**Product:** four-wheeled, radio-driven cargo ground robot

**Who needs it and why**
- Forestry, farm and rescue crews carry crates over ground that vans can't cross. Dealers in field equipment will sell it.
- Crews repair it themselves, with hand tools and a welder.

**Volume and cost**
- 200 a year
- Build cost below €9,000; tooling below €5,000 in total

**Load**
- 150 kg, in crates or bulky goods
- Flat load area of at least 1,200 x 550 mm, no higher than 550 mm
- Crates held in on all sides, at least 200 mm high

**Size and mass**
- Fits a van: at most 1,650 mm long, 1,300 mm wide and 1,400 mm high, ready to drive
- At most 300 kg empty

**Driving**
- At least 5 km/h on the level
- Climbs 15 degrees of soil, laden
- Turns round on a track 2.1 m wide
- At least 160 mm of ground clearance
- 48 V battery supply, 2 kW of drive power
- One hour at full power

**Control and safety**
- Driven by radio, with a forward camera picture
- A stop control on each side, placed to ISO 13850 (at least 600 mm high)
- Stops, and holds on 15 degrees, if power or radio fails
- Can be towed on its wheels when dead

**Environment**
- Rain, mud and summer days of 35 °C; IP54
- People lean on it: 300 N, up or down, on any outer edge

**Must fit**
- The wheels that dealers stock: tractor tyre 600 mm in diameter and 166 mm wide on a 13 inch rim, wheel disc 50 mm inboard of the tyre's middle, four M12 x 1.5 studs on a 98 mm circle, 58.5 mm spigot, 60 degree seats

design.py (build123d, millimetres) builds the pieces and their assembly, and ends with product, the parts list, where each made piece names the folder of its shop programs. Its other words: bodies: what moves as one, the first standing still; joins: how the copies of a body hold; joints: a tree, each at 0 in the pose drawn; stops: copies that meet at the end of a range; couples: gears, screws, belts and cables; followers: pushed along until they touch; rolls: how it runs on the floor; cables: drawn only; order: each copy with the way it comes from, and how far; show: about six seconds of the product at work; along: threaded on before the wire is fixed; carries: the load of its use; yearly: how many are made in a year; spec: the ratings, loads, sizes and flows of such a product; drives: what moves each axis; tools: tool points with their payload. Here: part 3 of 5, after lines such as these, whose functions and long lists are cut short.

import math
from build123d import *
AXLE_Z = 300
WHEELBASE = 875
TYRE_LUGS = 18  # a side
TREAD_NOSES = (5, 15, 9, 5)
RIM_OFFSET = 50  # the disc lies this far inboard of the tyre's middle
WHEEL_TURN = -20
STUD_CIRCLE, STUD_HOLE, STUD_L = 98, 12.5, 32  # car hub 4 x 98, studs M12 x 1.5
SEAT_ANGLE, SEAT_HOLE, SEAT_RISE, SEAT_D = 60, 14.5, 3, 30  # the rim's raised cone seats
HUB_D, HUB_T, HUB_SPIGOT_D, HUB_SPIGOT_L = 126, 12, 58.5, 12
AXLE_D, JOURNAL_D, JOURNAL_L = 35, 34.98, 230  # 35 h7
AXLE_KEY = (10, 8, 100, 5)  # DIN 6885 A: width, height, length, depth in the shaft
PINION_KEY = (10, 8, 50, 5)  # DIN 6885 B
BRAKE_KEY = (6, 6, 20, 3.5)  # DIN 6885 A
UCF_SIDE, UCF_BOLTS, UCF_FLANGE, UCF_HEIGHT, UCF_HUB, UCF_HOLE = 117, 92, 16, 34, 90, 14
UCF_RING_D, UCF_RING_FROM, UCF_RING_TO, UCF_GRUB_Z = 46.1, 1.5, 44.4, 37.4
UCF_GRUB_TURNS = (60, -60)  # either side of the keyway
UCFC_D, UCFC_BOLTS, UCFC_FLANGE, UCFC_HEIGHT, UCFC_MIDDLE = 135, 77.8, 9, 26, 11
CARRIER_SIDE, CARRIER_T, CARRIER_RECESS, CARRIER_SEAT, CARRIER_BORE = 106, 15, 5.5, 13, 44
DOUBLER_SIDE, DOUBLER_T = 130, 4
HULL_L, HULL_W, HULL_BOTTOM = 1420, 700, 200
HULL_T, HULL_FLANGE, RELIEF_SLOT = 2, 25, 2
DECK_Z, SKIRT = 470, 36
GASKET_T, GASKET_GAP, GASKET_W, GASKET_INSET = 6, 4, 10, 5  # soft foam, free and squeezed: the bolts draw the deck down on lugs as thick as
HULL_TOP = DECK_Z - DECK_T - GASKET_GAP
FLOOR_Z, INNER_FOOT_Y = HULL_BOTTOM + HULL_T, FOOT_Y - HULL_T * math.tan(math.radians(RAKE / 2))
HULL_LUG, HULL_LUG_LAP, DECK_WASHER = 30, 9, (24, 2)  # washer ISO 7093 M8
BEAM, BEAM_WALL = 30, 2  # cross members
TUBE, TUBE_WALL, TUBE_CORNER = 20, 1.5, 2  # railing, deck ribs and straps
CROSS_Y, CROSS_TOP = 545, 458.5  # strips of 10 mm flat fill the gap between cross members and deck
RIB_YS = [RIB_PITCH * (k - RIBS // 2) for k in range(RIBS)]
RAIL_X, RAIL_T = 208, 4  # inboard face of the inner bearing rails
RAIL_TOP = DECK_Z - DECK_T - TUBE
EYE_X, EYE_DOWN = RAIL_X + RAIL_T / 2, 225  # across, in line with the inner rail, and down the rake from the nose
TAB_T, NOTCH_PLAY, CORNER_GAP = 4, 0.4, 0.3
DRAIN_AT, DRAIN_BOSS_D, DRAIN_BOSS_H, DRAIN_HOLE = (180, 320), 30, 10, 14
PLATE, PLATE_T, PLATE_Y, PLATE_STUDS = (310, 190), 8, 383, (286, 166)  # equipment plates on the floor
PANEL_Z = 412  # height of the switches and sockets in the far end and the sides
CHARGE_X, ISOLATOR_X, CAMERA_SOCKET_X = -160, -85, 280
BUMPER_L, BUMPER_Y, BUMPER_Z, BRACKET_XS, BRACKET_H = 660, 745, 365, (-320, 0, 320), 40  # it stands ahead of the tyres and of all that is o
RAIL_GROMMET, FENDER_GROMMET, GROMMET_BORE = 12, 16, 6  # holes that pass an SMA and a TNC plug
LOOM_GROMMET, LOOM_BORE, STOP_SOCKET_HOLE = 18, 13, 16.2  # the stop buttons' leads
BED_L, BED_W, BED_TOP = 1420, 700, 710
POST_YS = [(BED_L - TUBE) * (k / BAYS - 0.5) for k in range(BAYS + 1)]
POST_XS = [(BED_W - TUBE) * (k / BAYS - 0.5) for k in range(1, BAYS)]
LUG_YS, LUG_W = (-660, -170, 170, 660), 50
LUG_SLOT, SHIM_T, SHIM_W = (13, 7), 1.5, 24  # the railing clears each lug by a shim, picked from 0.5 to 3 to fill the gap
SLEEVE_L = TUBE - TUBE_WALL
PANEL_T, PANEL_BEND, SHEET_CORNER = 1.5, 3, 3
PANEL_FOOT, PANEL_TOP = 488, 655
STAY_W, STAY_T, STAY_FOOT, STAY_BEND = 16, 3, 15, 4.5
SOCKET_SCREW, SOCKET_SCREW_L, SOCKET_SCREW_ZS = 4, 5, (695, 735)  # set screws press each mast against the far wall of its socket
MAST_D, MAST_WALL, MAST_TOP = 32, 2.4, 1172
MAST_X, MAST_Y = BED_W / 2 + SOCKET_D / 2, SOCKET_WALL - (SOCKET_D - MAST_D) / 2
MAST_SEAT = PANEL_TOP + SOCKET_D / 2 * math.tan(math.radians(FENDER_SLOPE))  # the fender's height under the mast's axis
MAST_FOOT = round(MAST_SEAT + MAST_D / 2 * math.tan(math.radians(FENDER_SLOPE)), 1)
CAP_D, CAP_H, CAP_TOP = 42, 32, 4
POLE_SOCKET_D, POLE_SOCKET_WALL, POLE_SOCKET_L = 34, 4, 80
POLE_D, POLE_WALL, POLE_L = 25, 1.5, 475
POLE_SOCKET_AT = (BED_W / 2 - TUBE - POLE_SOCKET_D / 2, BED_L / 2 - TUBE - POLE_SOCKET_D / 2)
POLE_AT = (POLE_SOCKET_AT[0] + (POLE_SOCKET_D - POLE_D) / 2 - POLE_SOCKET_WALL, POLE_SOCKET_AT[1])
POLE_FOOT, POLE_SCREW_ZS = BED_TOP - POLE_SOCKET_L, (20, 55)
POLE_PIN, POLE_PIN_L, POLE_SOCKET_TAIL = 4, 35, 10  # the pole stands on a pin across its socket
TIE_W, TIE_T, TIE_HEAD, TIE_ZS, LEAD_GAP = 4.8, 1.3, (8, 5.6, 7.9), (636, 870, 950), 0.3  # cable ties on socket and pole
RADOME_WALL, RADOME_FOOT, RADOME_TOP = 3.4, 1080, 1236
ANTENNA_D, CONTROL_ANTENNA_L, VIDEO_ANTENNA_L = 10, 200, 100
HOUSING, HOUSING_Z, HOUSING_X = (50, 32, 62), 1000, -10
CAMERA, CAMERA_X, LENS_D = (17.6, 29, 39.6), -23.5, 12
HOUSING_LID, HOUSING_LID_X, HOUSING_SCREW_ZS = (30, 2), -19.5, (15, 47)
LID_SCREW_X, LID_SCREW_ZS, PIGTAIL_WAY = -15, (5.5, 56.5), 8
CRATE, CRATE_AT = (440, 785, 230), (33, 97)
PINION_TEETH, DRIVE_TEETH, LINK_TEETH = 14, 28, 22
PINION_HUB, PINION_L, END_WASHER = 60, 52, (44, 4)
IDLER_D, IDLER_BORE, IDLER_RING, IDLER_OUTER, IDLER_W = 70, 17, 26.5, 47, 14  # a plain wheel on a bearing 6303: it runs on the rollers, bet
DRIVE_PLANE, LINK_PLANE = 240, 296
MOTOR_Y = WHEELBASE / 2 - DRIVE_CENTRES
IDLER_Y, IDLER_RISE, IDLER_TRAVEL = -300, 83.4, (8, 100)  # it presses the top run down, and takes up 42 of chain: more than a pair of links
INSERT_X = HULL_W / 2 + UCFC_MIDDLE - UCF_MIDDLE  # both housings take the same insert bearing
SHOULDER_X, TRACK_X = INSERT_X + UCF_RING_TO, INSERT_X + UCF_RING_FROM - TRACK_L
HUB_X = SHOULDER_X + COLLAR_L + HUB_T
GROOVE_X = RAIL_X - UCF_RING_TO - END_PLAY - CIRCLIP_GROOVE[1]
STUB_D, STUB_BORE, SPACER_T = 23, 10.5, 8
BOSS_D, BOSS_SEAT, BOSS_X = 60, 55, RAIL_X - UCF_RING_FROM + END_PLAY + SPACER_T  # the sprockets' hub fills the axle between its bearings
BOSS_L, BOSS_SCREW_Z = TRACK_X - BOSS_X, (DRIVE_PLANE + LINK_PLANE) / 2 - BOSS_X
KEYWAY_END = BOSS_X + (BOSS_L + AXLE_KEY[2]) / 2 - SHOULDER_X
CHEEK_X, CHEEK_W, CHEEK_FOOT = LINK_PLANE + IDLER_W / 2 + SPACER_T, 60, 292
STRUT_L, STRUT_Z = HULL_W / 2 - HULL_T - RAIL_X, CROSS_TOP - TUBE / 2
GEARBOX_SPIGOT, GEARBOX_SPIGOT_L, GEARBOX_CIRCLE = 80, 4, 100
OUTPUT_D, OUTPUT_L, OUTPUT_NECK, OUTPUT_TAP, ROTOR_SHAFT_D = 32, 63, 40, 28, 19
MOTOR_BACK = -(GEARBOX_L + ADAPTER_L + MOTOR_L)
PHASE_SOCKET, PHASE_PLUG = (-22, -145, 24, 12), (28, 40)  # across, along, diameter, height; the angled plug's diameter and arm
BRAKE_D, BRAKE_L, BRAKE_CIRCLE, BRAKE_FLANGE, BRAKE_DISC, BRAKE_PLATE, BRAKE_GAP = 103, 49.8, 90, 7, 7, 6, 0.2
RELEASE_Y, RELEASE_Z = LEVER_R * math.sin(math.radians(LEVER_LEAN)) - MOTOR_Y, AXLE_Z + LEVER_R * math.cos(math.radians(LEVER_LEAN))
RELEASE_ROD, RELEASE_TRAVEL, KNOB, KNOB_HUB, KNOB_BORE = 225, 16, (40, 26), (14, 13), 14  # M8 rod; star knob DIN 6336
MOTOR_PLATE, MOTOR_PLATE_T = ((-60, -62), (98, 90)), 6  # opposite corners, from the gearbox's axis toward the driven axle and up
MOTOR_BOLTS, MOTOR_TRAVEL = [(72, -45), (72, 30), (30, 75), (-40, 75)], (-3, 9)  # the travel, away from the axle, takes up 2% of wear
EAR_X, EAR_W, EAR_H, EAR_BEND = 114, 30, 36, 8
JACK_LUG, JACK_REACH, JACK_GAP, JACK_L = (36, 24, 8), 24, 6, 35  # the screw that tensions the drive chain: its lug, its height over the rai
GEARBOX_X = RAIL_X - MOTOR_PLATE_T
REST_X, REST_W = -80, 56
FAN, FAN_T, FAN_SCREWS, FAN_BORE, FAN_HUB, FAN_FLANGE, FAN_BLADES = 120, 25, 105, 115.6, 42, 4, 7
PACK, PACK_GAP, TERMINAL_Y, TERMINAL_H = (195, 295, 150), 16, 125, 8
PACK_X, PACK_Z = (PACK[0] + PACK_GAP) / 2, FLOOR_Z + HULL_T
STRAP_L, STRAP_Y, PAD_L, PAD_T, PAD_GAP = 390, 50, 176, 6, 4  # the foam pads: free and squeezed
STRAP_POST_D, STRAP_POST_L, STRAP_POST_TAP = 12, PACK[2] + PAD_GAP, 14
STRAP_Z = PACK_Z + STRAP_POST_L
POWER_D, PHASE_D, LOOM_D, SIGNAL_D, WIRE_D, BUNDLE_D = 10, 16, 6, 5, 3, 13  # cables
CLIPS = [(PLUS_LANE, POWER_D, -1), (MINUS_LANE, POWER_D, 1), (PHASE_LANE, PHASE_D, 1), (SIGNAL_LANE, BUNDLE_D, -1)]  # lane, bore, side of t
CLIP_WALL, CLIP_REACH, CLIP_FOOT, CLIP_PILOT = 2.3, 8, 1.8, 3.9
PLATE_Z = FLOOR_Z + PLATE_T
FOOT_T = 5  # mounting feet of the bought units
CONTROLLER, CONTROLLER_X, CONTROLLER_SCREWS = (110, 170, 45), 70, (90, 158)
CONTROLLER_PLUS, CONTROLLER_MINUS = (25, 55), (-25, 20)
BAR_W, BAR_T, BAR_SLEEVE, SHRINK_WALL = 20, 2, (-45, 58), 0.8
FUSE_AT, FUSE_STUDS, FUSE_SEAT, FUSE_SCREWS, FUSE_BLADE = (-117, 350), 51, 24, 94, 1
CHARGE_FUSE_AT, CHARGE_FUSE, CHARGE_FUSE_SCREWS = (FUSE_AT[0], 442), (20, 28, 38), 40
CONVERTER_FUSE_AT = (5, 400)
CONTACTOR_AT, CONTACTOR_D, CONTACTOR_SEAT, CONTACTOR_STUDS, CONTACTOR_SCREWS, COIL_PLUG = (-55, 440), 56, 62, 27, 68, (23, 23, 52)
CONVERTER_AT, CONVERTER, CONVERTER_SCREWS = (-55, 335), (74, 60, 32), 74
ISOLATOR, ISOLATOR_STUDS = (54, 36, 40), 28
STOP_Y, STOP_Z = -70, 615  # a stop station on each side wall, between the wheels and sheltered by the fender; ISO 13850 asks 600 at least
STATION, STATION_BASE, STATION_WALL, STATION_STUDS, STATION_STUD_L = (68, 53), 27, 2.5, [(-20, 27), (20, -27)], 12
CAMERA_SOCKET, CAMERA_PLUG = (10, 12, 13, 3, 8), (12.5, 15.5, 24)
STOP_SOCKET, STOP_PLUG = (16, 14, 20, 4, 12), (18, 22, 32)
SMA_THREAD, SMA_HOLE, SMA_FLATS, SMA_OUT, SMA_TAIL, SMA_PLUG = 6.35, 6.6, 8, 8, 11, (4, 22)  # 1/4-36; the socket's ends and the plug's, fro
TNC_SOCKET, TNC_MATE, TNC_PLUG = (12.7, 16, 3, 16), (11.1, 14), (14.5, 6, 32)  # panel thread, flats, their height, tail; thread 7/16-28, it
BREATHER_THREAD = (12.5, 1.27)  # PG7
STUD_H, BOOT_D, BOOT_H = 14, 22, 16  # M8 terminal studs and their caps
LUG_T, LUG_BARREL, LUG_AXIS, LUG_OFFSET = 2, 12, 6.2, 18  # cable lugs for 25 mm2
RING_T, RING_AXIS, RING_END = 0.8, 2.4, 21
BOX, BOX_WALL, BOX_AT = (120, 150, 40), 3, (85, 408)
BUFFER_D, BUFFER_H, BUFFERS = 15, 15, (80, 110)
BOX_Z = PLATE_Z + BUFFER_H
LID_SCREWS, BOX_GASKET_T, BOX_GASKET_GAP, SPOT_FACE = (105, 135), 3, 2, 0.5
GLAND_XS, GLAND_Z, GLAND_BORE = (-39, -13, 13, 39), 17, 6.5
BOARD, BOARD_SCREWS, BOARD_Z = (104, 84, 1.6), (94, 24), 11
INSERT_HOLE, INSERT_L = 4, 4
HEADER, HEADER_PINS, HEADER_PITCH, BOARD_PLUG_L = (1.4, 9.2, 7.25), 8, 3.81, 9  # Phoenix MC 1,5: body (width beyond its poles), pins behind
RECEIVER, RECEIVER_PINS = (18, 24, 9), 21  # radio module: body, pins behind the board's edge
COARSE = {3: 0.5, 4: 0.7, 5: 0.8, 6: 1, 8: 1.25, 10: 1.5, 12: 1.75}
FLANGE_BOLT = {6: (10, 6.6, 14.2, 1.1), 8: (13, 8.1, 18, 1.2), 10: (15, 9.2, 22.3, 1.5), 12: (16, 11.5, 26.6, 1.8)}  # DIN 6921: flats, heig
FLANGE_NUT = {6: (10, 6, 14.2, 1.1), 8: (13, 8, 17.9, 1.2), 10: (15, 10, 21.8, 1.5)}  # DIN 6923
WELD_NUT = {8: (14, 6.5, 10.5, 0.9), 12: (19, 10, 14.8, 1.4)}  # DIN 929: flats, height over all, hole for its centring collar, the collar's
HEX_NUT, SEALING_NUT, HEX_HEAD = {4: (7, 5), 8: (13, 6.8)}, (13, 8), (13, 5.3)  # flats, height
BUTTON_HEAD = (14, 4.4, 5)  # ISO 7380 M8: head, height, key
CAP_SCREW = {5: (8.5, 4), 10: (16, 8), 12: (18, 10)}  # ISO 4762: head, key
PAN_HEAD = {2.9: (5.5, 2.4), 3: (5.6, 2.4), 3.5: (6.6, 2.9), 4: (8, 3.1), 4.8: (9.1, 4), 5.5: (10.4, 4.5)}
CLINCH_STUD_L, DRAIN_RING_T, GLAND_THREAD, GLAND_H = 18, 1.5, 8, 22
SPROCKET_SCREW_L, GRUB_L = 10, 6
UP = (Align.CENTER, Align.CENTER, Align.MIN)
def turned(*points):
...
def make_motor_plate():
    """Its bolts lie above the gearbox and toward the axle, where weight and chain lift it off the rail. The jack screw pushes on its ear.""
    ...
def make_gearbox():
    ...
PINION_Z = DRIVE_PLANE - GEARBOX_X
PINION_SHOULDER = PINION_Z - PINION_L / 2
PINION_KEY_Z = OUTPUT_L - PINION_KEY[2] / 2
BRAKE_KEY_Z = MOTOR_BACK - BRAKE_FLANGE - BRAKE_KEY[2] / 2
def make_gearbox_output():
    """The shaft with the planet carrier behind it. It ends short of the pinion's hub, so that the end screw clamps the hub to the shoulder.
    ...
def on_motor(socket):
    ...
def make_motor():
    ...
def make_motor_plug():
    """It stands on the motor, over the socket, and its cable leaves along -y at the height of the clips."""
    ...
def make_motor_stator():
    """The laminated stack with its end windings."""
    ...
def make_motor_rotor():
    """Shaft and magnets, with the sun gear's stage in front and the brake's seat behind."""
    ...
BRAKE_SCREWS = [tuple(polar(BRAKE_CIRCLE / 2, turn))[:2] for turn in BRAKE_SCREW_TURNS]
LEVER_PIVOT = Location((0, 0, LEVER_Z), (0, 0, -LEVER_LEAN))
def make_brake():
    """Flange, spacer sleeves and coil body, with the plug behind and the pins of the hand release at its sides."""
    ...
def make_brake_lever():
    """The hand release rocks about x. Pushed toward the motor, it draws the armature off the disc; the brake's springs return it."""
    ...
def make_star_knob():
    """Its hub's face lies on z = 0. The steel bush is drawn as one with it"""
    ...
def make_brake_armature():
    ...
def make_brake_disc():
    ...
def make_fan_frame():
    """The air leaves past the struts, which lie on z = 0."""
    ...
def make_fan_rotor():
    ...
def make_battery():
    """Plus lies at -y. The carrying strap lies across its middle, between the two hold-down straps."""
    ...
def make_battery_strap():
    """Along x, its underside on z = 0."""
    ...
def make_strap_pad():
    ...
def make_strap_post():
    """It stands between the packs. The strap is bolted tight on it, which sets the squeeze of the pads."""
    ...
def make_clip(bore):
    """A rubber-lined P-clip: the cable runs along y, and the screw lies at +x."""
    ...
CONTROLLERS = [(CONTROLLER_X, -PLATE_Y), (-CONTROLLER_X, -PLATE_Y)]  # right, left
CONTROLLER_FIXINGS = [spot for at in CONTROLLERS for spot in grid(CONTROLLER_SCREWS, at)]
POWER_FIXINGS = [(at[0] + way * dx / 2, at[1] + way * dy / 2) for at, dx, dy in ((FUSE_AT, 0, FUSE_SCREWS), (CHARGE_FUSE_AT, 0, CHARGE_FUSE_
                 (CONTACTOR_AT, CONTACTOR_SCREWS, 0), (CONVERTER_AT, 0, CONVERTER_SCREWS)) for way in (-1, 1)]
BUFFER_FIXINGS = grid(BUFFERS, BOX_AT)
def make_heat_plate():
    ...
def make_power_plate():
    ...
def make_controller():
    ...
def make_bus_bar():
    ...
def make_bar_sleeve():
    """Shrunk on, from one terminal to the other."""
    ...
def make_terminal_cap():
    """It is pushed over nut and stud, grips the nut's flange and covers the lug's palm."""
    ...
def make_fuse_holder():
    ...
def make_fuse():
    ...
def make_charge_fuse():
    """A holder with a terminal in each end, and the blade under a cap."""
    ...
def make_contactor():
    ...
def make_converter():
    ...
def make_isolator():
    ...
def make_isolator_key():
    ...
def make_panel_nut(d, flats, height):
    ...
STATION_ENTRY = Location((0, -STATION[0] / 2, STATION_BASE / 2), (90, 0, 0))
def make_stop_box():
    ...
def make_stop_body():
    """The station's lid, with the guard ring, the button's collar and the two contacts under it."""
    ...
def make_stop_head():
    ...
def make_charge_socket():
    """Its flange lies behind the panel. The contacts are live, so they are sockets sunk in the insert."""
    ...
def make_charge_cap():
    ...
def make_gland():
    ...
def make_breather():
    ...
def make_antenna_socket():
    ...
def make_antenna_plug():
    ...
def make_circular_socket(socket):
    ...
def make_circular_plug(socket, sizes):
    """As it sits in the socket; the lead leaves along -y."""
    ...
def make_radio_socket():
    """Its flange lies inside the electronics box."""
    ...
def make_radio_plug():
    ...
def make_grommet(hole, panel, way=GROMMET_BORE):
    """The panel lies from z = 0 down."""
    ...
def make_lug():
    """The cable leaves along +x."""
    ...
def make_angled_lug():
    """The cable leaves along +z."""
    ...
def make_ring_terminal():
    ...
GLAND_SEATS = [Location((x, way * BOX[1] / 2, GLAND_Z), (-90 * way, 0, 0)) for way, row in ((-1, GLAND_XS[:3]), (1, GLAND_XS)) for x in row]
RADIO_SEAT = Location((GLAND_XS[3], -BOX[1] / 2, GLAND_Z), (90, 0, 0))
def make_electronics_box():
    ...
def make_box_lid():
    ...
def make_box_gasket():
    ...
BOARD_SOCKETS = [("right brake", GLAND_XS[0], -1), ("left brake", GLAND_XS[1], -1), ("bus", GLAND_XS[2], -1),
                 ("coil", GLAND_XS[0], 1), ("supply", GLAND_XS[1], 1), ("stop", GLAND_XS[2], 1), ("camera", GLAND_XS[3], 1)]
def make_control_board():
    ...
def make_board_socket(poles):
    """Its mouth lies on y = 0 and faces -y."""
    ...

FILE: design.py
def make_board_plug(poles):
    width = poles * HEADER_PITCH
    with BuildPart() as plug:
        Box(width + 0.8, BOARD_PLUG_L, 11, align=(Align.CENTER, Align.MAX, Align.MIN))
        with Locations((0, 0, 1.02)):
            Box(width - 0.04, 6.4, HEADER[2] - 2.04, align=(Align.CENTER, Align.MIN, Align.MIN))
    return plug.part


def make_receiver():
    """Its U.FL socket faces -y."""
    with BuildPart() as receiver:
        Box(*RECEIVER, align=(Align.CENTER, Align.MIN, Align.MIN))
    return receiver.part


def make_buffer_foot():
    return turned((0, -6), (1.5, -6), (2, -5.5), (2, 0), (BUFFER_D / 2 - 0.3, 0), (BUFFER_D / 2 - 0.3, 1.5), (0, 1.5))


def make_buffer_rubber():
    return turned((0, 1.5), (BUFFER_D / 2, 1.5), (BUFFER_D / 2, BUFFER_H - 1.5), (3.1, BUFFER_H - 1.5), (3.1, BUFFER_H - 5), (0, BUFFER_H - 5))


def make_buffer_top():
    return turned((0, BUFFER_H - 5), (3.1, BUFFER_H - 5), (3.1, BUFFER_H - 1.5), (BUFFER_D / 2 - 0.3, BUFFER_H - 1.5), (BUFFER_D / 2 - 0.3, BUFFER_H), (2, BUFFER_H), (2, BUFFER_H - 4), (0, BUFFER_H - 4))


# ---- Fasteners: a screw bears on z = 0 with its shank down, a nut stands on z = 0
def shank(d, length):
    tip = 0.12 * d
    return turned((0, 0), (d / 2, 0), (d / 2, tip - length), (d / 2 - tip, -length), (0, -length))


def flanged_hexagon(flats, height, flange, edge):
    with BuildPart() as head:
        with BuildSketch():
            RegularPolygon(flats / 2, 6, major_radius=False)
        extrude(amount=height)
        add(turned((0, 0), (flange / 2, 0), (flange / 2, edge), (0.47 * flats, edge + 0.22 * (flange - flats)), (0, edge + 0.22 * (flange - flats))))
    return head.part


def make_flange_bolt(d, length):
    with BuildPart() as bolt:
        add(flanged_hexagon(*FLANGE_BOLT[d]))
        add(shank(d, length))
    return bolt.part


def make_flange_nut(d):
    with BuildPart() as nut:
        add(flanged_hexagon(*FLANGE_NUT[d]))
        Hole(d / 2, FLANGE_NUT[d][1])
    return nut.part


def key_socket(flats, top, depth):
    with BuildPart() as socket:
        with BuildSketch(Plane.XY.offset(top)):
            RegularPolygon(flats / 2, 6, major_radius=False)
        extrude(amount=-depth)
    return socket.part


def make_cap_screw(d, length):
    with BuildPart() as screw:
        Cylinder(CAP_SCREW[d][0] / 2, d, align=UP)
        chamfer(screw.edges().group_by(Axis.Z)[-1], 0.1 * d)
        add(shank(d, length))
        add(key_socket(CAP_SCREW[d][1], d, 0.55 * d), mode=Mode.SUBTRACT)
    return screw.part


def make_pan_screw(d, length, tapping=False):
    head, height = PAN_HEAD[d]
    with BuildPart() as screw:
        add(turned((0, 0), (head / 2, 0), (head / 2, 0.45 * height), (0.3 * head, height), (0, height)))
        add(turned((0, 0), (d / 2, 0), (d / 2, 0.8 * d - length), (0.1 * d, -length), (0, -length)) if tapping else shank(d, length))
        with Locations((0, 0, height), Location((0, 0, height), (0, 0, 90))):
            Box(0.5 * head, 0.12 * head, height, mode=Mode.SUBTRACT)
    return screw.part


def make_set_screw(d, length):
    with BuildPart() as screw:
        add(shank(d, length))
        add(key_socket(d / 2, 0, 0.39 * length), mode=Mode.SUBTRACT)
    return screw.part


def make_button_screw(d, length):
    head, height, key = BUTTON_HEAD
    with BuildPart() as screw:
        Cylinder(head / 2, height, align=UP)
        fillet(screw.edges().group_by(Axis.Z)[-1], 0.85 * height)
        add(shank(d, length))
        add(key_socket(key, height, 0.6 * height), mode=Mode.SUBTRACT)
    return screw.part


def make_jack_screw():
    with BuildPart() as screw:
        with BuildSketch():
            RegularPolygon(HEX_HEAD[0] / 2, 6, major_radius=False)
        extrude(amount=HEX_HEAD[1])
        add(shank(8, JACK_L))
    return screw.part


def weld_nut_top(d):
    return WELD_NUT[d][1] - WELD_NUT[d][3]


def make_weld_nut(d):
    """As welded: its three pips are melted flat, and its collar stands in the plate's hole."""
    flats, _, hole, collar = WELD_NUT[d]
    with BuildPart() as nut:
        add(make_panel_nut(d, flats, weld_nut_top(d)))
        with Locations((0, 0, -collar)):
            add(washer(d, hole - 0.1, collar))
    return nut.part


def make_clinch_stud(d, length):
    """Its head lies flush in the sheet's far face, z = 0."""
    return turned((0, 0), (d / 2, 0), (d / 2, length - 0.1 * d), (0.4 * d, length), (0, length))


def make_drain_plug():
    with BuildPart() as plug:
        Cylinder(17 / 2, 3, align=UP)
        add(shank(12, 12))
        add(key_socket(6, 3, 7), mode=Mode.SUBTRACT)
    return plug.part


def make_insert():
    return turned((1.5, 0), (INSERT_HOLE / 2, 0), (INSERT_HOLE / 2, -INSERT_L), (1.5, -INSERT_L))


def make_drain_ring():
    return round_tube(18, 2.9, DRAIN_RING_T)


# ---- Where the pieces go. The left side is the right one turned half round.
def outward(x, y, z):
    """On the right side: z points outward, x along the hull and y up."""
    return Location(Plane((x, y, z), x_dir=(0, 1, 0), z_dir=(1, 0, 0)))


def along(z):
    return Pos(0, 0, z)


def about(degrees):
    return Rot(0, 0, degrees)


FLIP, REVERSE = Rot(180, 0, 0), Rot(0, 180, 0)  # z the other way, keeping x or y
SIDES = [about(0), about(180)]
WALL_X = HULL_W / 2
AXLES = [side * outward(0, way * WHEELBASE / 2, AXLE_Z) for side in SIDES for way in (1, -1)]  # right far, right near, left near, left far
KEYED = [axle * about(turn) for axle, turn in zip(AXLES, 2 * [KEY_UP, LINKED_TURN])]
HUBS = [axle * along(HUB_X) * about(WHEEL_TURN) for axle in AXLES]
STUDS = [hub * about(90 * k) * Pos(STUD_CIRCLE / 2, 0) for hub in HUBS for k in range(4)]
TYRE_TURNS = [180 - TREAD_NOSES[0] - 180 / TYRE_LUGS, 180 - TREAD_NOSES[1], TREAD_NOSES[2] - 180 / TYRE_LUGS, TREAD_NOSES[3]]
TYRES = [axle * along(HUB_X + RIM_OFFSET) * about(turn) * facing for axle, turn, facing in zip(AXLES, TYRE_TURNS, 2 * [FLIP, Location()])]
HOUSINGS, PILOTED = [axle * along(RAIL_X) * REVERSE for axle in AXLES], [axle * along(WALL_X) for axle in AXLES]  # inner, outer
INNER_RINGS, PILOTED_RINGS = [axle * along(RAIL_X) * FLIP for axle in KEYED], [axle * along(INSERT_X) for axle in KEYED]
BEARING_BOLTS, PILOTED_BOLTS = [[Pos(x, y) for x, y in grid((pitch, pitch))] for pitch in (UCF_BOLTS, UCFC_BOLTS)]
CARRIER_X = WALL_X - HULL_T - DOUBLER_T
DOUBLERS = [axle * seat for axle, seat in zip(AXLES, 2 * [along(CARRIER_X), along(CARRIER_X + DOUBLER_T) * REVERSE])]
KEY_FLOOR = AXLE_D / 2 - AXLE_KEY[3]
SPROCKET_SCREWS = [axle * radial(turn, r + SPROCKET_SCREW_L, BOSS_X + BOSS_SCREW_Z) for axle in KEYED for turn, r in ((0, KEY_FLOOR + AXLE_KEY[1]), (90, JOURNAL_D / 2))]
GRUB_SCREWS = [radial(turn, JOURNAL_D / 2 + GRUB_L, UCF_GRUB_Z) for turn in UCF_GRUB_TURNS]

MOTORS = [side * outward(GEARBOX_X, MOTOR_Y, AXLE_Z) for side in SIDES]
OUTPUTS = [motor * about(PINION_TURN) for motor in MOTORS]
ROTORS = [motor * about(KEY_UP) for motor in MOTORS]
PINION_FLOOR = OUTPUT_D / 2 - PINION_KEY[3]
BRAKES = [motor * along(MOTOR_BACK) * REVERSE for motor in MOTORS]
LEVERS = [brake * LEVER_PIVOT for brake in BRAKES]
RELEASES = [side * outward(WALL_X, RELEASE_Y, RELEASE_Z) for side in SIDES[::-1]]  # each brake's knob is in the wall that its motor points at
RELEASE_KNOBS, RELEASE_NUTS = [[place * seat for place in RELEASES] for seat in (along(RELEASE_TRAVEL), along(-HULL_T) * FLIP)]
MOTOR_FIXINGS = [motor * Pos(x, y) for motor in MOTORS for x, y in MOTOR_BOLTS]
JACKS = [motor * Location(Plane((EAR_X, MOTOR_PLATE[1][1] - EAR_W / 2, MOTOR_PLATE_T - JACK_REACH), x_dir=(0, 0, 1), z_dir=(1, 0, 0))) for motor in MOTORS]
FANS = [side * outward(RAIL_X + RAIL_T, -MOTOR_Y, AXLE_Z) for side in SIDES]
IDLERS = [side * outward(0, IDLER_Y, AXLE_Z + IDLER_RISE) for side in SIDES]
DRIVE_CHAINS, LINK_CHAINS = [[side * outward(plane, 0, AXLE_Z) for side in SIDES] for plane in (DRIVE_PLANE, LINK_PLANE)]

EYES = [on_rake(-EYE_X), on_rake(EYE_X)]
DRAIN_SEATS = [Pos(x, y, HULL_BOTTOM) * FLIP for x, y in DRAINS]
RAIL_Z = (DECK_Z + TUBE / 2, BED_TOP - TUBE / 2)
BED_BOLTS = [side * outward(BED_W / 2, y, RAIL_Z[0]) for side in SIDES for y in LUG_YS]
POSTS = [((BED_W - TUBE) / 2, y) for y in POST_YS] + [(x, (BED_L - TUBE) / 2) for x in POST_XS]
PANELS = [side * Pos(BED_W / 2, 0, PANEL_TOP) for side in SIDES]
MAST_TIP, RADOME_TIP = Pos(MAST_X, MAST_Y, MAST_TOP - CAP_TOP), Pos(*POLE_AT, RADOME_TOP - CAP_TOP)

SOCKET_SCREWS = [*[Pos(MAST_X, MAST_Y) * radial(90, MAST_D / 2 + SOCKET_SCREW_L, z) for z in SOCKET_SCREW_ZS],
                 *[Pos(*POLE_AT, POLE_FOOT) * radial(180, POLE_D / 2 + SOCKET_SCREW_L, z) for z in POLE_SCREW_ZS]]
HOUSING_FACE = Pos(*POLE_AT, HOUSING_Z) * Pos(0, HOUSING[1] / 2) * Rot(-90, 0, 0)  # z looks along +y, and y points down
LENS = HOUSING_FACE * Pos(CAMERA_X, -HOUSING[2] / 2)

ANTENNA_SEAT, BREATHER = [side * outward(WALL_X, 0, PANEL_Z) for side in SIDES]
CAMERA_SEAT, BEHIND_PANEL = on_far_end(CAMERA_SOCKET_X), along(-HULL_T) * FLIP
ISOLATOR_SEAT, CHARGE = on_far_end(ISOLATOR_X), on_far_end(CHARGE_X)
STOPS = [side * outward(BED_W / 2 + PANEL_T, STOP_Y, STOP_Z) for side in SIDES]
STOP_SEATS = [side * outward(WALL_X, STOP_Y, PANEL_Z) for side in SIDES]
PACKS = [side * Pos(PACK_X, 0, PACK_Z) for side in SIDES]
STRAPS = [Pos(0, y, STRAP_Z) for y in (-STRAP_Y, STRAP_Y)]
CLIP_SEATS = {size: [strap * Pos(lane, 0, TUBE) * about(90 - 90 * side) for strap in STRAPS for lane, bore, side in CLIPS if bore == size] for size in (POWER_D, PHASE_D, BUNDLE_D)}
CASE = Pos(*BOX_AT, BOX_Z)
PCB = CASE * along(BOARD_Z + BOARD[2])
SOCKETS = {name: PCB * Pos(x, edge * BOARD[1] / 2) * about(90 + 90 * edge) for name, x, edge in BOARD_SOCKETS}
RADIO = PCB * Pos(GLAND_XS[3], -BOARD[1] / 2)
GLANDS = [(CASE * seat, BOX_WALL) for seat in GLAND_SEATS] + [(stop * STATION_ENTRY, STATION_WALL) for stop in STOPS]

# M8 terminals: each seat is turned the way that its lug points.
PACK_SEAT, BAR_Z = PACK_Z + PACK[2] + TERMINAL_H, PLATE_Z + CONTROLLER[2] + TERMINAL_H
SERIES = [Pos(-PACK_X, -TERMINAL_Y, PACK_SEAT) * about(-25), Pos(PACK_X, -TERMINAL_Y, PACK_SEAT) * about(205)]  # the link is bowed, so that the packs don't strain it
PACK_PLUS, PACK_MINUS = Pos(-PACK_X, TERMINAL_Y, PACK_SEAT) * about(90), Pos(PACK_X, TERMINAL_Y, PACK_SEAT) * about(180)
FUSE_IN, FUSE_OUT = [Pos(FUSE_AT[0], FUSE_AT[1] + way * FUSE_STUDS / 2, PLATE_Z + FUSE_SEAT + FUSE_BLADE) * about(180) for way in (-1, 1)]
ISOLATOR_IN, ISOLATOR_OUT = [ISOLATOR_SEAT * Pos(way * ISOLATOR_STUDS / 2, 0, -HULL_T - ISOLATOR[2]) * FLIP * about(-90) for way in (-1, 1)]
CONTACTOR_IN, CONTACTOR_OUT = [Pos(CONTACTOR_AT[0], CONTACTOR_AT[1] + way * CONTACTOR_STUDS / 2, PLATE_Z + CONTACTOR_SEAT) * about(90 * way) for way in (1, -1)]
BARS = [Pos(x, y - PLATE_Y, BAR_Z) for x, y in (CONTROLLER_PLUS, CONTROLLER_MINUS)]
PLUS_BAR, MINUS_BAR = BARS[0] * Pos(-CONTROLLER_X, 0, BAR_T), BARS[1] * Pos(CONTROLLER_X, 0, BAR_T) * about(180)
LUGS = [*SERIES, PACK_PLUS, PACK_MINUS]
ANGLED_LUGS = [FUSE_IN, FUSE_OUT, CONTACTOR_IN, CONTACTOR_OUT, PLUS_BAR, MINUS_BAR, ISOLATOR_IN, ISOLATOR_OUT]
RINGED = [(PACK_MINUS, -90), (FUSE_OUT, -90), (CONTACTOR_IN, -90)]  # converter minus, charge plus, converter plus
RINGS = [lug * along(LUG_T) * about(turn) for lug, turn in RINGED]
TERMINAL_NUTS = [BARS[0] * Pos(CONTROLLER_X, 0, BAR_T), BARS[1] * Pos(-CONTROLLER_X, 0, BAR_T),
                 *[lug * along(LUG_T + RING_T * any(lug is ringed for ringed, _ in RINGED)) for lug in LUGS + ANGLED_LUGS]]

if __name__ == "__main__":
    hull_side, doubler, inner_rail, cross_member, motor_rest = make_hull_side(), make_doubler(), make_inner_rail(), make_cross_member(), make_motor_rest()
    eye_plate, drain_boss, drain_plug, drain_ring = make_eye_plate(), make_drain_boss(), make_drain_plug(), make_drain_ring()
    deck_rib, deck_strip, deck_lug, top_rail, lower_rail, end_rail = make_deck_rib(), make_deck_strip(), make_deck_lug(), make_top_rail(), make_lower_rail(), make_end_rail()
    sleeve, strap_post, idler_strut, idler_cheek, idler_spacer = make_sleeve(), make_strap_post(), make_idler_strut(), make_idler_cheek(), make_idler_spacer()
    post, stay, mast_cap, tyre, inner_tube, rim = make_post(), make_stay(), make_mast_cap(), make_tyre(), make_inner_tube(), make_rim()
    axle, hub, wheel_stud, seal_carrier, shaft_seal = make_axle(), make_hub(), make_wheel_stud(), make_seal_carrier(), make_shaft_seal()
    bearing_housing, outer_ring, inner_ring = make_bearing_housing(), make_bearing_outer_ring(), make_bearing_inner_ring()
    axle_key, pinion_key, brake_key = make_key(AXLE_KEY), make_key(PINION_KEY, Rectangle), make_key(BRAKE_KEY)
    piloted_housing, seal_sleeve, axle_spacer, circlip, wheel_nut = make_piloted_housing(), make_seal_sleeve(), make_axle_spacer(), make_circlip(), make_wheel_nut()
    drive_sprocket, link_sprocket, sprocket_hub = make_sprocket(DRIVE_TEETH), make_sprocket(LINK_TEETH), make_sprocket_hub()
    pinion, idler, idler_ring, idler_stub = make_pinion(), make_idler(), make_idler_ring(), make_idler_stub()
    drive_chain, link_chain = make_chain(DRIVE_CHAIN), make_chain(LINK_CHAIN)
    motor_plate, gearbox, gearbox_output, motor, stator, rotor = make_motor_plate(), make_gearbox(), make_gearbox_output(), make_motor(), make_motor_stator(), make_motor_rotor()
    brake, brake_armature, brake_disc, brake_lever, star_knob = make_brake(), make_brake_armature(), make_brake_disc(), make_brake_lever(), make_star_knob()
    jack_lug, jack_screw, hull_lug, bumper_bracket, lug_shim = make_jack_lug(), make_jack_screw(), make_hull_lug(), make_bumper_bracket(), make_lug_shim()
    fan_frame, fan_rotor, motor_plug, bar_sleeve, terminal_cap = make_fan_frame(), make_fan_rotor(), make_motor_plug(), make_bar_sleeve(), make_terminal_cap()
    stop_box, stop_body, stop_head, pole_tie = make_stop_box(), make_stop_body(), make_stop_head(), make_cable_tie(POLE_D)
    stop_socket, stop_plug, loom_grommet = make_circular_socket(STOP_SOCKET), make_circular_plug(STOP_SOCKET, STOP_PLUG), make_grommet(LOOM_GROMMET, RAIL_T, LOOM_BORE)
    battery, battery_strap, strap_pad, small_clip, large_clip, signal_clip = make_battery(), make_battery_strap(), make_strap_pad(), make_clip(POWER_D), make_clip(PHASE_D), make_clip(BUNDLE_D)
    controller, bus_bar, lug, angled_lug, ring_terminal = make_controller(), make_bus_bar(), make_lug(), make_angled_lug(), make_ring_terminal()
    buffer_foot, buffer_rubber, buffer_top, board_socket, board_plug = make_buffer_foot(), make_buffer_rubber(), make_buffer_top(), make_board_socket(2), make_board_plug(2)
    gland, gland_nut, brass_insert, clinch_stud, station_stud = make_gland(), make_panel_nut(12, 15, 4), make_insert(), make_clinch_stud(6, CLINCH_STUD_L), make_clinch_stud(4, STATION_STUD_L)
    weld_m8, weld_m12, station_nut, jack_nut, stop_socket_nut = make_weld_nut(8), make_weld_nut(12), make_panel_nut(4, *HEX_NUT[4]), make_panel_nut(8, *HEX_NUT[8]), make_panel_nut(STOP_SOCKET[0], 19, 3)
    release_rod, sealing_nut, deck_washer, end_washer = shank(8, RELEASE_ROD), make_panel_nut(8, *SEALING_NUT), washer(8.4, *DECK_WASHER), washer(13, *END_WASHER)
    nut_m6, nut_m8, nut_m10 = [make_flange_nut(d) for d in (6, 8, 10)]
    m6x30, m6x35, m10x120, m12x20, m12x30 = [make_flange_bolt(*size) for size in ((6, 30), (6, 35), (10, 120), (12, 20), (12, 30))]
    bearing_screw, gearbox_screw, brake_screw, unit_screw, deck_bolt = make_cap_screw(12, 30), make_cap_screw(10, 20), make_cap_screw(5, 60), make_cap_screw(5, 12), make_button_screw(8, 16)
    sprocket_screw, grub_screw, mast_screw = make_set_screw(8, SPROCKET_SCREW_L), make_set_screw(8, GRUB_L), make_set_screw(SOCKET_SCREW, SOCKET_SCREW_L)
    m3x6, m3x8, m4x6 = make_pan_screw(3, 6), make_pan_screw(3, 8), make_pan_screw(4, 6)
    fan_screw, clip_screw, housing_screw, lens_screw = make_pan_screw(5.5, 13, True), make_pan_screw(4.8, 13, True), make_pan_screw(3.5, 9.5, True), make_pan_screw(2.9, 9.5, True)

    assembly = Compound(children=[
        Location() * make_hull_bottom(),  # Hull bottom-1
        *[side * outward(WALL_X, 0, 0) * hull_side for side in SIDES],  # Hull side
        *[place * doubler for place in DOUBLERS],  # Doubler
        *[side * outward(RAIL_X, 0, 0) * inner_rail for side in SIDES],  # Inner rail
        *[side * outward(0, CROSS_Y, CROSS_TOP - BEAM / 2) * cross_member for side in SIDES],  # Cross member
        *[side * outward(RAIL_X + STRUT_L / 2, IDLER_Y, STRUT_Z) * idler_strut for side in SIDES],  # Idler strut
        *[side * outward(CHEEK_X, IDLER_Y, 0) * idler_cheek for side in SIDES],  # Idler cheek
        *[side * outward(REST_X, MOTOR_Y, FLOOR_Z) * motor_rest for side in SIDES],  # Motor rest
        along(FLOOR_Z) * make_battery_tray(),  # Battery tray-1
        *[place * Rot(90, 0, 0) * eye_plate for place in EYES],  # Eye plate
        *[place * drain_boss for place in DRAIN_SEATS],  # Drain boss
        *[place * along(RAIL_X + RAIL_T) * bolt * weld_m12 for place in AXLES for bolt in BEARING_BOLTS],  # Bearing weld nut
        *[place * along(MOTOR_PLATE_T + RAIL_T) * weld_m12 for place in MOTOR_FIXINGS],  # Motor weld nut
        *[place * along(-STRAP_POST_L) * strap_post for place in STRAPS],  # Strap post
        *[Pos(x, y, HULL_BOTTOM) * clinch_stud for x, y in PLATE_FIXINGS],  # Clinch stud
        *[place * along(JACK_GAP) * jack_lug for place in JACKS],  # Jack lug
        *[place * along(HULL_TOP) * hull_lug for place in DECK_BOLTS],  # Hull lug
        *[place * along(HULL_TOP) * FLIP * about(30) * weld_m8 for place in DECK_BOLTS],  # Deck weld nut
        *[place * weld_m8 for place in RELEASE_NUTS],  # Release weld nut
        *[outward(x - TAB_T / 2, BUMPER_Y, BUMPER_Z) * bumper_bracket for x in BRACKET_XS],  # Bumper bracket
        outward(0, BUMPER_Y, BUMPER_Z) * make_bumper(),  # Bumper-1
        *[place * along(DRAIN_BOSS_H) * drain_ring for place in DRAIN_SEATS],  # Drain ring
        *[place * along(DRAIN_BOSS_H + DRAIN_RING_T) * drain_plug for place in DRAIN_SEATS],  # Drain plug
        along(HULL_TOP - (GASKET_T - GASKET_GAP) / 2) * make_hull_gasket(),  # Hull gasket-1

        *[place * along(CARRIER_X) * seal_carrier for place in AXLES],  # Seal carrier
        *[place * along(CARRIER_X - CARRIER_SEAT) * shaft_seal for place in AXLES],  # Shaft seal
        *[place * along(TRACK_X) * seal_sleeve for place in KEYED],  # Seal sleeve
        *[place * piloted_housing for place in PILOTED],  # Piloted housing
        *[place * along(INSERT_X) * outer_ring for place in AXLES],  # Piloted outer ring
        *[place * inner_ring for place in PILOTED_RINGS],  # Piloted inner ring
        *[ring * place * grub_screw for ring in PILOTED_RINGS for place in GRUB_SCREWS],  # Piloted grub screw
        *[place * bearing_housing for place in HOUSINGS],  # Bearing housing
        *[place * outer_ring for place in HOUSINGS],  # Bearing outer ring
        *[place * inner_ring for place in INNER_RINGS],  # Bearing inner ring
        *[ring * place * grub_screw for ring in INNER_RINGS for place in GRUB_SCREWS],  # Grub screw
        *[place * along(UCFC_FLANGE) * bolt * bearing_screw for place in PILOTED for bolt in PILOTED_BOLTS],  # Outer bearing bolt
        *[place * along(UCF_FLANGE) * bolt * m12x30 for place in HOUSINGS for bolt in BEARING_BOLTS],  # Inner bearing bolt
        *[place * along(SHOULDER_X) * axle for place in KEYED],  # Axle
        *[place * hub for place in HUBS],  # Hub
        *[place * along(-HUB_T) * wheel_stud for place in STUDS],  # Wheel stud
        *[place * Pos(KEY_FLOOR, 0, SHOULDER_X + KEYWAY_END - AXLE_KEY[2] / 2) * axle_key for place in KEYED],  # Axle key
        *[place * along(BOSS_X - SPACER_T) * axle_spacer for place in KEYED],  # Axle spacer
        *[place * along(GROOVE_X) * about(-90) * circlip for place in KEYED],  # Circlip
        *[place * along(BOSS_X) * sprocket_hub for place in KEYED],  # Sprocket hub
        *[place * along(LINK_PLANE) * link_sprocket for place in KEYED],  # Link sprocket
        *[place * along(DRIVE_PLANE) * drive_sprocket for place in KEYED[::2]],  # Drive sprocket
        *[place * sprocket_screw for place in SPROCKET_SCREWS],  # Sprocket screw
        *[place * along(RIM_OFFSET) * rim for place in HUBS],  # Rim
        *[place * along(RIM_OFFSET) * inner_tube for place in HUBS],  # Inner tube
        *[place * tyre for place in TYRES],  # Tyre
        *[place * along(SEAT_RISE) * wheel_nut for place in STUDS],  # Wheel nut

        *[place * motor_plate for place in MOTORS],  # Motor plate
        *[place * FLIP * m12x20 for place in MOTOR_FIXINGS],  # Motor bolt
        *[place * along(JACK_L) * jack_screw for place in JACKS],  # Jack screw
        *[place * along(JACK_GAP + JACK_LUG[2]) * jack_nut for place in JACKS],  # Jack nut
        *[place * about(45 + 90 * k) * Pos(GEARBOX_CIRCLE / 2, 0, MOTOR_PLATE_T) * gearbox_screw for place in MOTORS for k in range(4)],  # Gearbox screw
        *[place * gearbox for place in MOTORS],  # Gearbox
        *[place * gearbox_output for place in OUTPUTS],  # Gearbox output
        *[place * motor for place in MOTORS],  # Motor
        *[place * stator for place in MOTORS],  # Motor stator
        *[place * rotor for place in ROTORS],  # Motor rotor
        *[Pos((place * on_motor(PHASE_SOCKET)).position) * motor_plug for place in MOTORS],  # Motor plug
        *[place * Pos(PINION_FLOOR, 0, PINION_KEY_Z) * pinion_key for place in OUTPUTS],  # Pinion key
        *[place * along(PINION_Z) * pinion for place in OUTPUTS],  # Pinion
        *[place * along(PINION_SHOULDER + PINION_L) * end_washer for place in OUTPUTS],  # Pinion washer
        *[place * along(PINION_SHOULDER + PINION_L + END_WASHER[1]) * m12x30 for place in OUTPUTS],  # Pinion screw
        *[place * Pos(ROTOR_SHAFT_D / 2 - BRAKE_KEY[3], 0, BRAKE_KEY_Z) * brake_key for place in ROTORS],  # Brake key
        *[place * brake for place in BRAKES],  # Brake
        *[place * brake_armature for place in BRAKES],  # Brake armature
        *[place * along(MOTOR_BACK) * FLIP * brake_disc for place in ROTORS],  # Brake disc
        *[place * Pos(x, y, BRAKE_L) * brake_screw for place in BRAKES for x, y in BRAKE_SCREWS],  # Brake screw
        *[place * brake_lever for place in LEVERS],  # Brake lever
        *[place * star_knob for place in RELEASE_KNOBS],  # Release knob
        *[place * along(KNOB_BORE) * release_rod for place in RELEASE_KNOBS],  # Release rod
        *[place * along(weld_nut_top(8)) * sealing_nut for place in RELEASE_NUTS],  # Release stop nut
        *[place * fan_frame for place in FANS],  # Fan frame
        *[place * fan_rotor for place in FANS],  # Fan rotor
        *[place * Pos(x, y, -RAIL_T) * FLIP * fan_screw for place in FANS for x, y in grid((FAN_SCREWS, FAN_SCREWS))],  # Fan screw
        *[place * along(RAIL_X + RAIL_T) * idler_stub for place in IDLERS],  # Idler stub
        *[place * along(LINK_PLANE - IDLER_W / 2) * idler_ring for place in IDLERS],  # Idler ring
        *[place * along(LINK_PLANE) * idler for place in IDLERS],  # Idler
        *[place * along(CHEEK_X - SPACER_T) * idler_spacer for place in IDLERS],  # Idler spacer
        *[place * along(RAIL_X) * FLIP * m10x120 for place in IDLERS],  # Idler bolt
        *[place * along(CHEEK_X + TAB_T) * nut_m10 for place in IDLERS],  # Idler nut
        *[place * drive_chain for place in DRIVE_CHAINS],  # Drive chain
        *[place * link_chain for place in LINK_CHAINS],  # Link chain

        Pos(0, -PLATE_Y, FLOOR_Z) * make_heat_plate(),  # Heat plate-1
        Pos(0, PLATE_Y, FLOOR_Z) * make_power_plate(),  # Power plate-1
        *[Pos(x, y, PLATE_Z) * nut_m6 for x, y in PLATE_FIXINGS],  # Plate nut
        *[Pos(x, y, PLATE_Z) * controller for x, y in CONTROLLERS],  # Motor controller
        Pos(*FUSE_AT, PLATE_Z) * make_fuse_holder(),  # Fuse holder-1
        Pos(*FUSE_AT, PLATE_Z + FUSE_SEAT) * make_fuse(),  # Fuse-1
        Pos(*CHARGE_FUSE_AT, PLATE_Z) * make_charge_fuse(),  # Charge fuse-1
        Pos(*CONVERTER_FUSE_AT, PLATE_Z) * make_charge_fuse(),  # Converter fuse-1
        Pos(*CONTACTOR_AT, PLATE_Z) * make_contactor(),  # Contactor-1
        Pos(*CONVERTER_AT, PLATE_Z) * make_converter(),  # Converter-1
        *[Pos(x, y, PLATE_Z + FOOT_T) * unit_screw for x, y in CONTROLLER_FIXINGS + POWER_FIXINGS],  # Unit screw
        *[place * battery for place in PACKS],  # Battery
        *[place * battery_strap for place in STRAPS],  # Battery strap
        *[place * Pos(x, 0, -PAD_T) * strap_pad for place in STRAPS for x in (-PACK_X, PACK_X)],  # Strap pad
        *[place * along(TUBE) * m6x30 for place in STRAPS],  # Strap bolt
        *[place * small_clip for place in CLIP_SEATS[POWER_D]],  # Small clip
        *[place * large_clip for place in CLIP_SEATS[PHASE_D]],  # Large clip
        *[place * signal_clip for place in CLIP_SEATS[BUNDLE_D]],  # Signal clip
        *[place * Pos(bore / 2 + CLIP_REACH, 0, CLIP_FOOT) * clip_screw for bore, seats in CLIP_SEATS.items() for place in seats],  # Clip screw
        *[place * bus_bar for place in BARS],  # Bus bar
        *[place * side * bar_sleeve for place, side in zip(BARS, SIDES)],  # Bar sleeve
        *[place * lug for place in LUGS],  # Cable lug
        *[place * angled_lug for place in ANGLED_LUGS],  # Angled cable lug
        *[place * ring_terminal for place in RINGS],  # Ring terminal
        *[place * nut_m8 for place in TERMINAL_NUTS],  # Terminal nut
        *[place * terminal_cap for place in TERMINAL_NUTS],  # Terminal cap
        ISOLATOR_SEAT * make_isolator(),  # Isolator-1
        ISOLATOR_SEAT * make_isolator_key(),  # Isolator key-1
        ISOLATOR_SEAT * make_panel_nut(22, 27, 4),  # Isolator nut-1
        *[place * stop_box for place in STOPS],  # Stop button box
        *[place * stop_body for place in STOPS],  # Stop button body
        *[place * stop_head for place in STOPS],  # Stop button
        *[place * Pos(x, y, -PANEL_T) * station_stud for place in STOPS for x, y in STATION_STUDS],  # Stop button stud
        *[place * Pos(x, y, STATION_WALL) * station_nut for place in STOPS for x, y in STATION_STUDS],  # Stop button nut
        *[place * stop_socket for place in STOP_SEATS],  # Stop socket
        *[place * BEHIND_PANEL * stop_socket_nut for place in STOP_SEATS],  # Stop socket nut
        *[place * about(180) * stop_plug for place in STOP_SEATS],  # Stop plug
        *[side * outward(RAIL_X, STOP_Y, PANEL_Z) * FLIP * loom_grommet for side in SIDES],  # Loom grommet
        CHARGE * make_charge_socket(),  # Charge socket-1
        CHARGE * make_panel_nut(20, 23, 3),  # Charge socket nut-1
        CHARGE * make_charge_cap(),  # Charge socket cap-1
        ANTENNA_SEAT * make_antenna_socket(),  # Antenna socket-1
        ANTENNA_SEAT * BEHIND_PANEL * make_panel_nut(*TNC_SOCKET[:3]),  # Antenna socket nut-1
        ANTENNA_SEAT * make_antenna_plug(),  # Antenna plug-1
        CAMERA_SEAT * make_circular_socket(CAMERA_SOCKET),  # Camera socket-1
        CAMERA_SEAT * BEHIND_PANEL * make_panel_nut(CAMERA_SOCKET[0], 12, 2.5),  # Camera socket nut-1
        CAMERA_SEAT * make_circular_plug(CAMERA_SOCKET, CAMERA_PLUG),  # Camera plug-1
        BREATHER * make_breather(),  # Breather-1
        BREATHER * BEHIND_PANEL * make_panel_nut(BREATHER_THREAD[0], 17, 5),  # Breather nut-1
        *[place * gland for place, wall in GLANDS],  # Gland

        *[place * along(-wall) * FLIP * about(30) * gland_nut for place, wall in GLANDS],  # Gland nut
        CASE * RADIO_SEAT * make_radio_socket(),  # Radio socket-1
        CASE * RADIO_SEAT * make_panel_nut(SMA_THREAD, SMA_FLATS, 2),  # Radio socket nut-1
        CASE * RADIO_SEAT * make_radio_plug(),  # Radio plug-1
        outward(RAIL_X, 0, PANEL_Z) * FLIP * make_grommet(RAIL_GROMMET, RAIL_T),  # Rail grommet-1
        PANELS[0] * FENDER_HOLE * along(-PANEL_T) * FLIP * make_grommet(FENDER_GROMMET, PANEL_T),  # Fender grommet-1

        *[Pos(x, y, PLATE_Z) * buffer_foot for x, y in BUFFER_FIXINGS],  # Buffer foot
        *[Pos(x, y, PLATE_Z) * buffer_rubber for x, y in BUFFER_FIXINGS],  # Buffer rubber
        *[Pos(x, y, PLATE_Z) * buffer_top for x, y in BUFFER_FIXINGS],  # Buffer top
        CASE * make_electronics_box(),  # Electronics box-1
        *[Pos(x, y, BOX_Z + BOX_WALL - SPOT_FACE) * m4x6 for x, y in BUFFER_FIXINGS],  # Buffer screw
        *[CASE * Pos(x, y, z) * brass_insert for size, z in ((BOARD_SCREWS, BOARD_Z), (LID_SCREWS, BOX[2] + BOX_GASKET_GAP)) for x, y in grid(size)],  # Insert
        CASE * along(BOARD_Z) * make_control_board(),  # Control board-1
        *[place * board_socket for name, place in SOCKETS.items() if name != "stop"],  # Board socket
        *[place * board_plug for name, place in SOCKETS.items() if name != "stop"],  # Board plug
        SOCKETS["stop"] * make_board_socket(4),  # Wide board socket-1
        SOCKETS["stop"] * make_board_plug(4),  # Wide board plug-1
        RADIO * make_receiver(),  # Receiver-1
        *[PCB * Pos(x, y) * m3x6 for x, y in grid(BOARD_SCREWS)],  # Board screw
        CASE * along(BOX[2]) * make_box_gasket(),  # Box gasket-1
        CASE * along(BOX[2] + BOX_GASKET_GAP) * make_box_lid(),  # Box lid-1
        *[CASE * Pos(x, y, BOX[2] + BOX_GASKET_GAP + BOX_WALL) * m3x8 for x, y in grid(LID_SCREWS)],  # Lid screw

        along(DECK_Z) * make_deck(),  # Deck-1
        *[outward(0, y, RAIL_TOP + TUBE / 2) * deck_rib for y in RIB_YS],  # Deck rib
        *[side * Pos(0, CROSS_Y, CROSS_TOP) * deck_strip for side in SIDES],  # Deck strip
        *[place * along(-TUBE - SHIM_T - TAB_T) * deck_lug for place in BED_BOLTS],  # Deck lug
        *[place * along(-TUBE - SHIM_T) * lug_shim for place in BED_BOLTS],  # Lug shim
        *[place * along(DECK_Z) * deck_washer for place in DECK_BOLTS],  # Deck washer
        *[place * along(DECK_Z + DECK_WASHER[1]) * deck_bolt for place in DECK_BOLTS],  # Deck bolt
        *[side * Location(((BED_W - TUBE) / 2, 0, RAIL_Z[0]), (90, 0, 0)) * lower_rail for side in SIDES],  # Lower rail
        *[side * Location(((BED_W - TUBE) / 2, 0, RAIL_Z[1]), (90, 0, 0)) * top_rail for side in SIDES],  # Top rail
        *[side * outward(0, (BED_L - TUBE) / 2, z) * end_rail for z in RAIL_Z for side in SIDES],  # End rail
        *[side * Pos(x, y, (DECK_Z + BED_TOP) / 2) * post for side in SIDES for x, y in POSTS],  # Post
        PANELS[0] * make_right_panel(),  # Right panel-1
        PANELS[1] * make_left_panel(),  # Left panel-1
        *[side * Pos(BED_W / 2, y, BED_TOP - STAY_T) * stay for side in SIDES for y in POST_YS],  # Stay
        *[place * along(-SLEEVE_L) * sleeve for place in BED_BOLTS + [strap * along(TUBE) for strap in STRAPS]],  # Sleeve
        *[place * m6x35 for place in BED_BOLTS],  # Bed bolt
        *[place * along(-TUBE - SHIM_T - TAB_T) * FLIP * nut_m6 for place in BED_BOLTS],  # Bed nut

        Pos(MAST_X, 0, MAST_SEAT) * make_mast_socket(),  # Mast socket-1
        Pos(MAST_X, MAST_Y, MAST_FOOT) * make_mast(),  # Mast-1
        *[place * mast_screw for place in SOCKET_SCREWS],  # Mast screw
        *[place * mast_cap for place in (MAST_TIP, RADOME_TIP)],  # Mast cap
        MAST_TIP * make_antenna(CONTROL_ANTENNA_L),  # Control antenna-1
        Pos(*POLE_SOCKET_AT, POLE_FOOT) * make_pole_socket(),  # Pole socket-1
        Location((*POLE_SOCKET_AT, POLE_FOOT - POLE_PIN / 2), (0, 90, 0)) * make_spring_pin(),  # Pole pin-1
        Pos(*POLE_AT, POLE_FOOT) * make_pole(),  # Pole-1
        Pos(*POLE_SOCKET_AT, TIE_ZS[0]) * make_cable_tie(POLE_SOCKET_D),  # Socket tie-1
        *[Pos(*POLE_AT, z) * pole_tie for z in TIE_ZS[1:]],  # Pole tie
        Pos(*POLE_AT, RADOME_FOOT) * make_radome(),  # Radome-1
        RADOME_TIP * make_antenna(VIDEO_ANTENNA_L),  # Video antenna-1
        Pos(*POLE_AT, HOUSING_Z) * make_camera_housing(),  # Camera housing-1
        *[HOUSING_FACE * Pos(0, -z) * housing_screw for z in HOUSING_SCREW_ZS],  # Housing screw
        LENS * make_camera(),  # Camera-1
        LENS * make_camera_lid(),  # Camera lid-1
        *[HOUSING_FACE * Pos(LID_SCREW_X, -z, HOUSING_LID[1]) * lens_screw for z in LID_SCREW_ZS],  # Camera lid screw
        Pos(*CRATE_AT, DECK_Z) * make_crate(),  # Crate-1
    ])


# ---- The product
def made(folder, material, finish, **more):
    return {"folder": folder, "material": material, "finish": finish, **more}


def bought(name, material, finish, grams, *threads, **more):
    return {"bought": name, "material": material, "finish": finish, "grams": grams, **({"threads": list(threads)} if threads else {}), **more}


def thread(male, d, start, end, pitch=None, at=Location()):
    """Along z of the place at."""
    return {"male": male, "d": d, "pitch": pitch or COARSE[d], "from": spot(at, 0, 0, start), "to": spot(at, 0, 0, end)}


def spot(place, x=0, y=0, z=0):
    return [round(v, 3) for v in (place * Pos(x, y, z)).position]


def heading(place):
    """The way that a place's z points."""
    return [round(v, 4) for v in place.z_axis.direction]


# Bolts, cap screws and set screws that run in steel or aluminium go in with medium thread locker, which also seals those that pass the hull. Nuts are serrated.
def flange_bolt(d, length, grams):
    return bought(f"hex flange bolt M{d} x {length}, class 8.8, zinc plated, DIN 6921", "steel", ZINC, grams, thread(True, d, 0, -length))


def flange_nut(d, grams):
    return bought(f"serrated flange nut M{d}, class 8, zinc plated, DIN 6923", "steel", ZINC, grams, thread(False, d, 0, FLANGE_NUT[d][1]))


def parallel_key(size, grams, form="A"):
    return bought(f"parallel key DIN6885 {form} {size[0]} x {size[1]} x {size[2]}", "steel C45", "steel", grams)


def weld_nut(d, grams):
    return bought(f"hexagon weld nut M{d}, DIN 929", STEEL, GREEN, grams, thread(False, d, -WELD_NUT[d][3], weld_nut_top(d)))


def circular_socket(name, socket, pitch, grams):
    panel, tail, _, height, mate = socket
    return bought(name, "brass", "nickel", grams, thread(True, panel, 0, -tail, pitch), thread(False, mate, height, height - 7, 1))


def circular_plug(name, socket, grams):
    """Its threaded ring turns on the body; the two are drawn as one"""
    return bought(name, "PA6", "black plastic", grams, thread(True, socket[4], socket[3], socket[3] - 6.5, 1))


def studs(*seats):
    return [thread(True, 8, 0, STUD_H, at=seat) for seat in seats]


STEEL, STRONG_STEEL, GREEN, ZINC = "mild steel S235", "structural steel S355", "#5a8062 paint", "zinc steel"
WHEEL = "wheel with tractor tyre 6.50/80-13 and tube, rim 5.5J x 13, 4 x 98 with 60 degree seats, 350 kg"
UCF = "square flange bearing UCF207 with two grub screws, shaft 35, bolts 92 apart"
UCFC = "round piloted flange bearing UCFC207 with two grub screws, shaft 35, spigot 90, bolts on a 110 circle"
GEARMOTOR = "planetary gearbox motor 28:1, brushless 48 V 2 kW 3000 rpm, 110 frame, output 260 N m and 8 kN radial, Hall sensors and thermistors, rear shaft"
BRAKE = "spring-applied brake 8 N m, 12 V 25 W, bore 19, 103 x 49.8, flange, hand release"
IDLER = "plain hardened chain idler wheel 70 x 11.1 for 12B-1, on a sealed ball bearing 6303"
AXIAL_FAN = "axial fan 120 x 120 x 25, 12 V, 135 m3/h"
STOP_BUTTON = "emergency stop station 68 x 68, latching 40 mm head, 2 NC 10 A, guard ring, IP66"
KEY_SWITCH = "battery isolator key switch 60 V 200 A, M8 studs, with panel seal, IP65"
CHARGE_SOCKET = "keyed charging socket, hole 20, 2 female contacts, 250 V 20 A, with screw cap, IP67"
ANTENNA_SOCKET = "TNC bulkhead socket, 50 ohms, hole 12.8, with O-ring, IP67"
CIRCULAR_SOCKET = "sealed panel socket M8 x 1, keyed, 3 female contacts, 60 V 3 A, hole 10.2, IP67"
POWER_SOCKET = "sealed panel socket M12 x 1, T-coded, 4 female contacts, 63 V 12 A, hole 16.2, IP67"
RADIO_SOCKET = "SMA bulkhead socket, 50 ohms, with O-ring and U.FL pigtail, IP67"
CABLE_TIE = "UV-proof nylon cable tie, 4.8 wide, 200 long"
BUFFER = "rubber buffer mount 15 x 15 M4, stud 6 mm and tapped hole"
CONNECTOR, WIDE_CONNECTOR = [f"plug-in terminal block MC 1,5, {poles} poles, 3.81 mm, 8 A, keyed" for poles in (2, 4)]
GRUB_THREADS = [thread(False, 8, AXLE_D / 2, UCF_RING_D / 2, at=radial(turn, 0, UCF_GRUB_Z)) for turn in UCF_GRUB_TURNS]

PIECES = {
    "Hull bottom": made("hull_bottom", STEEL, GREEN),
    "Hull side": made("hull_side", STEEL, GREEN),
    "Doubler": made("doubler", STEEL, GREEN),
    "Inner rail": made("inner_rail", STRONG_STEEL, GREEN),
    "Cross member": made("cross_member", STEEL, GREEN),
    "Idler strut": made("idler_strut", STEEL, GREEN),
    "Idler cheek": made("idler_cheek", STEEL, GREEN),
    "Motor rest": made("motor_rest", STEEL, GREEN),
    "Jack lug": made("jack_lug", STEEL, GREEN, threads=[thread(False, 8, 0, JACK_LUG[2])]),
    "Hull lug": made("hull_lug", STEEL, GREEN),
    "Bumper bracket": made("bumper_bracket", STEEL, GREEN),
    "Bumper": made("bumper", STEEL, GREEN),
    "Battery tray": made("battery_tray", STEEL, GREEN),
    "Strap post": made("strap_post", STEEL, GREEN, threads=[thread(False, 6, STRAP_POST_L, STRAP_POST_L - STRAP_POST_TAP)]),
    "Eye plate": made("eye_plate", STEEL, GREEN),
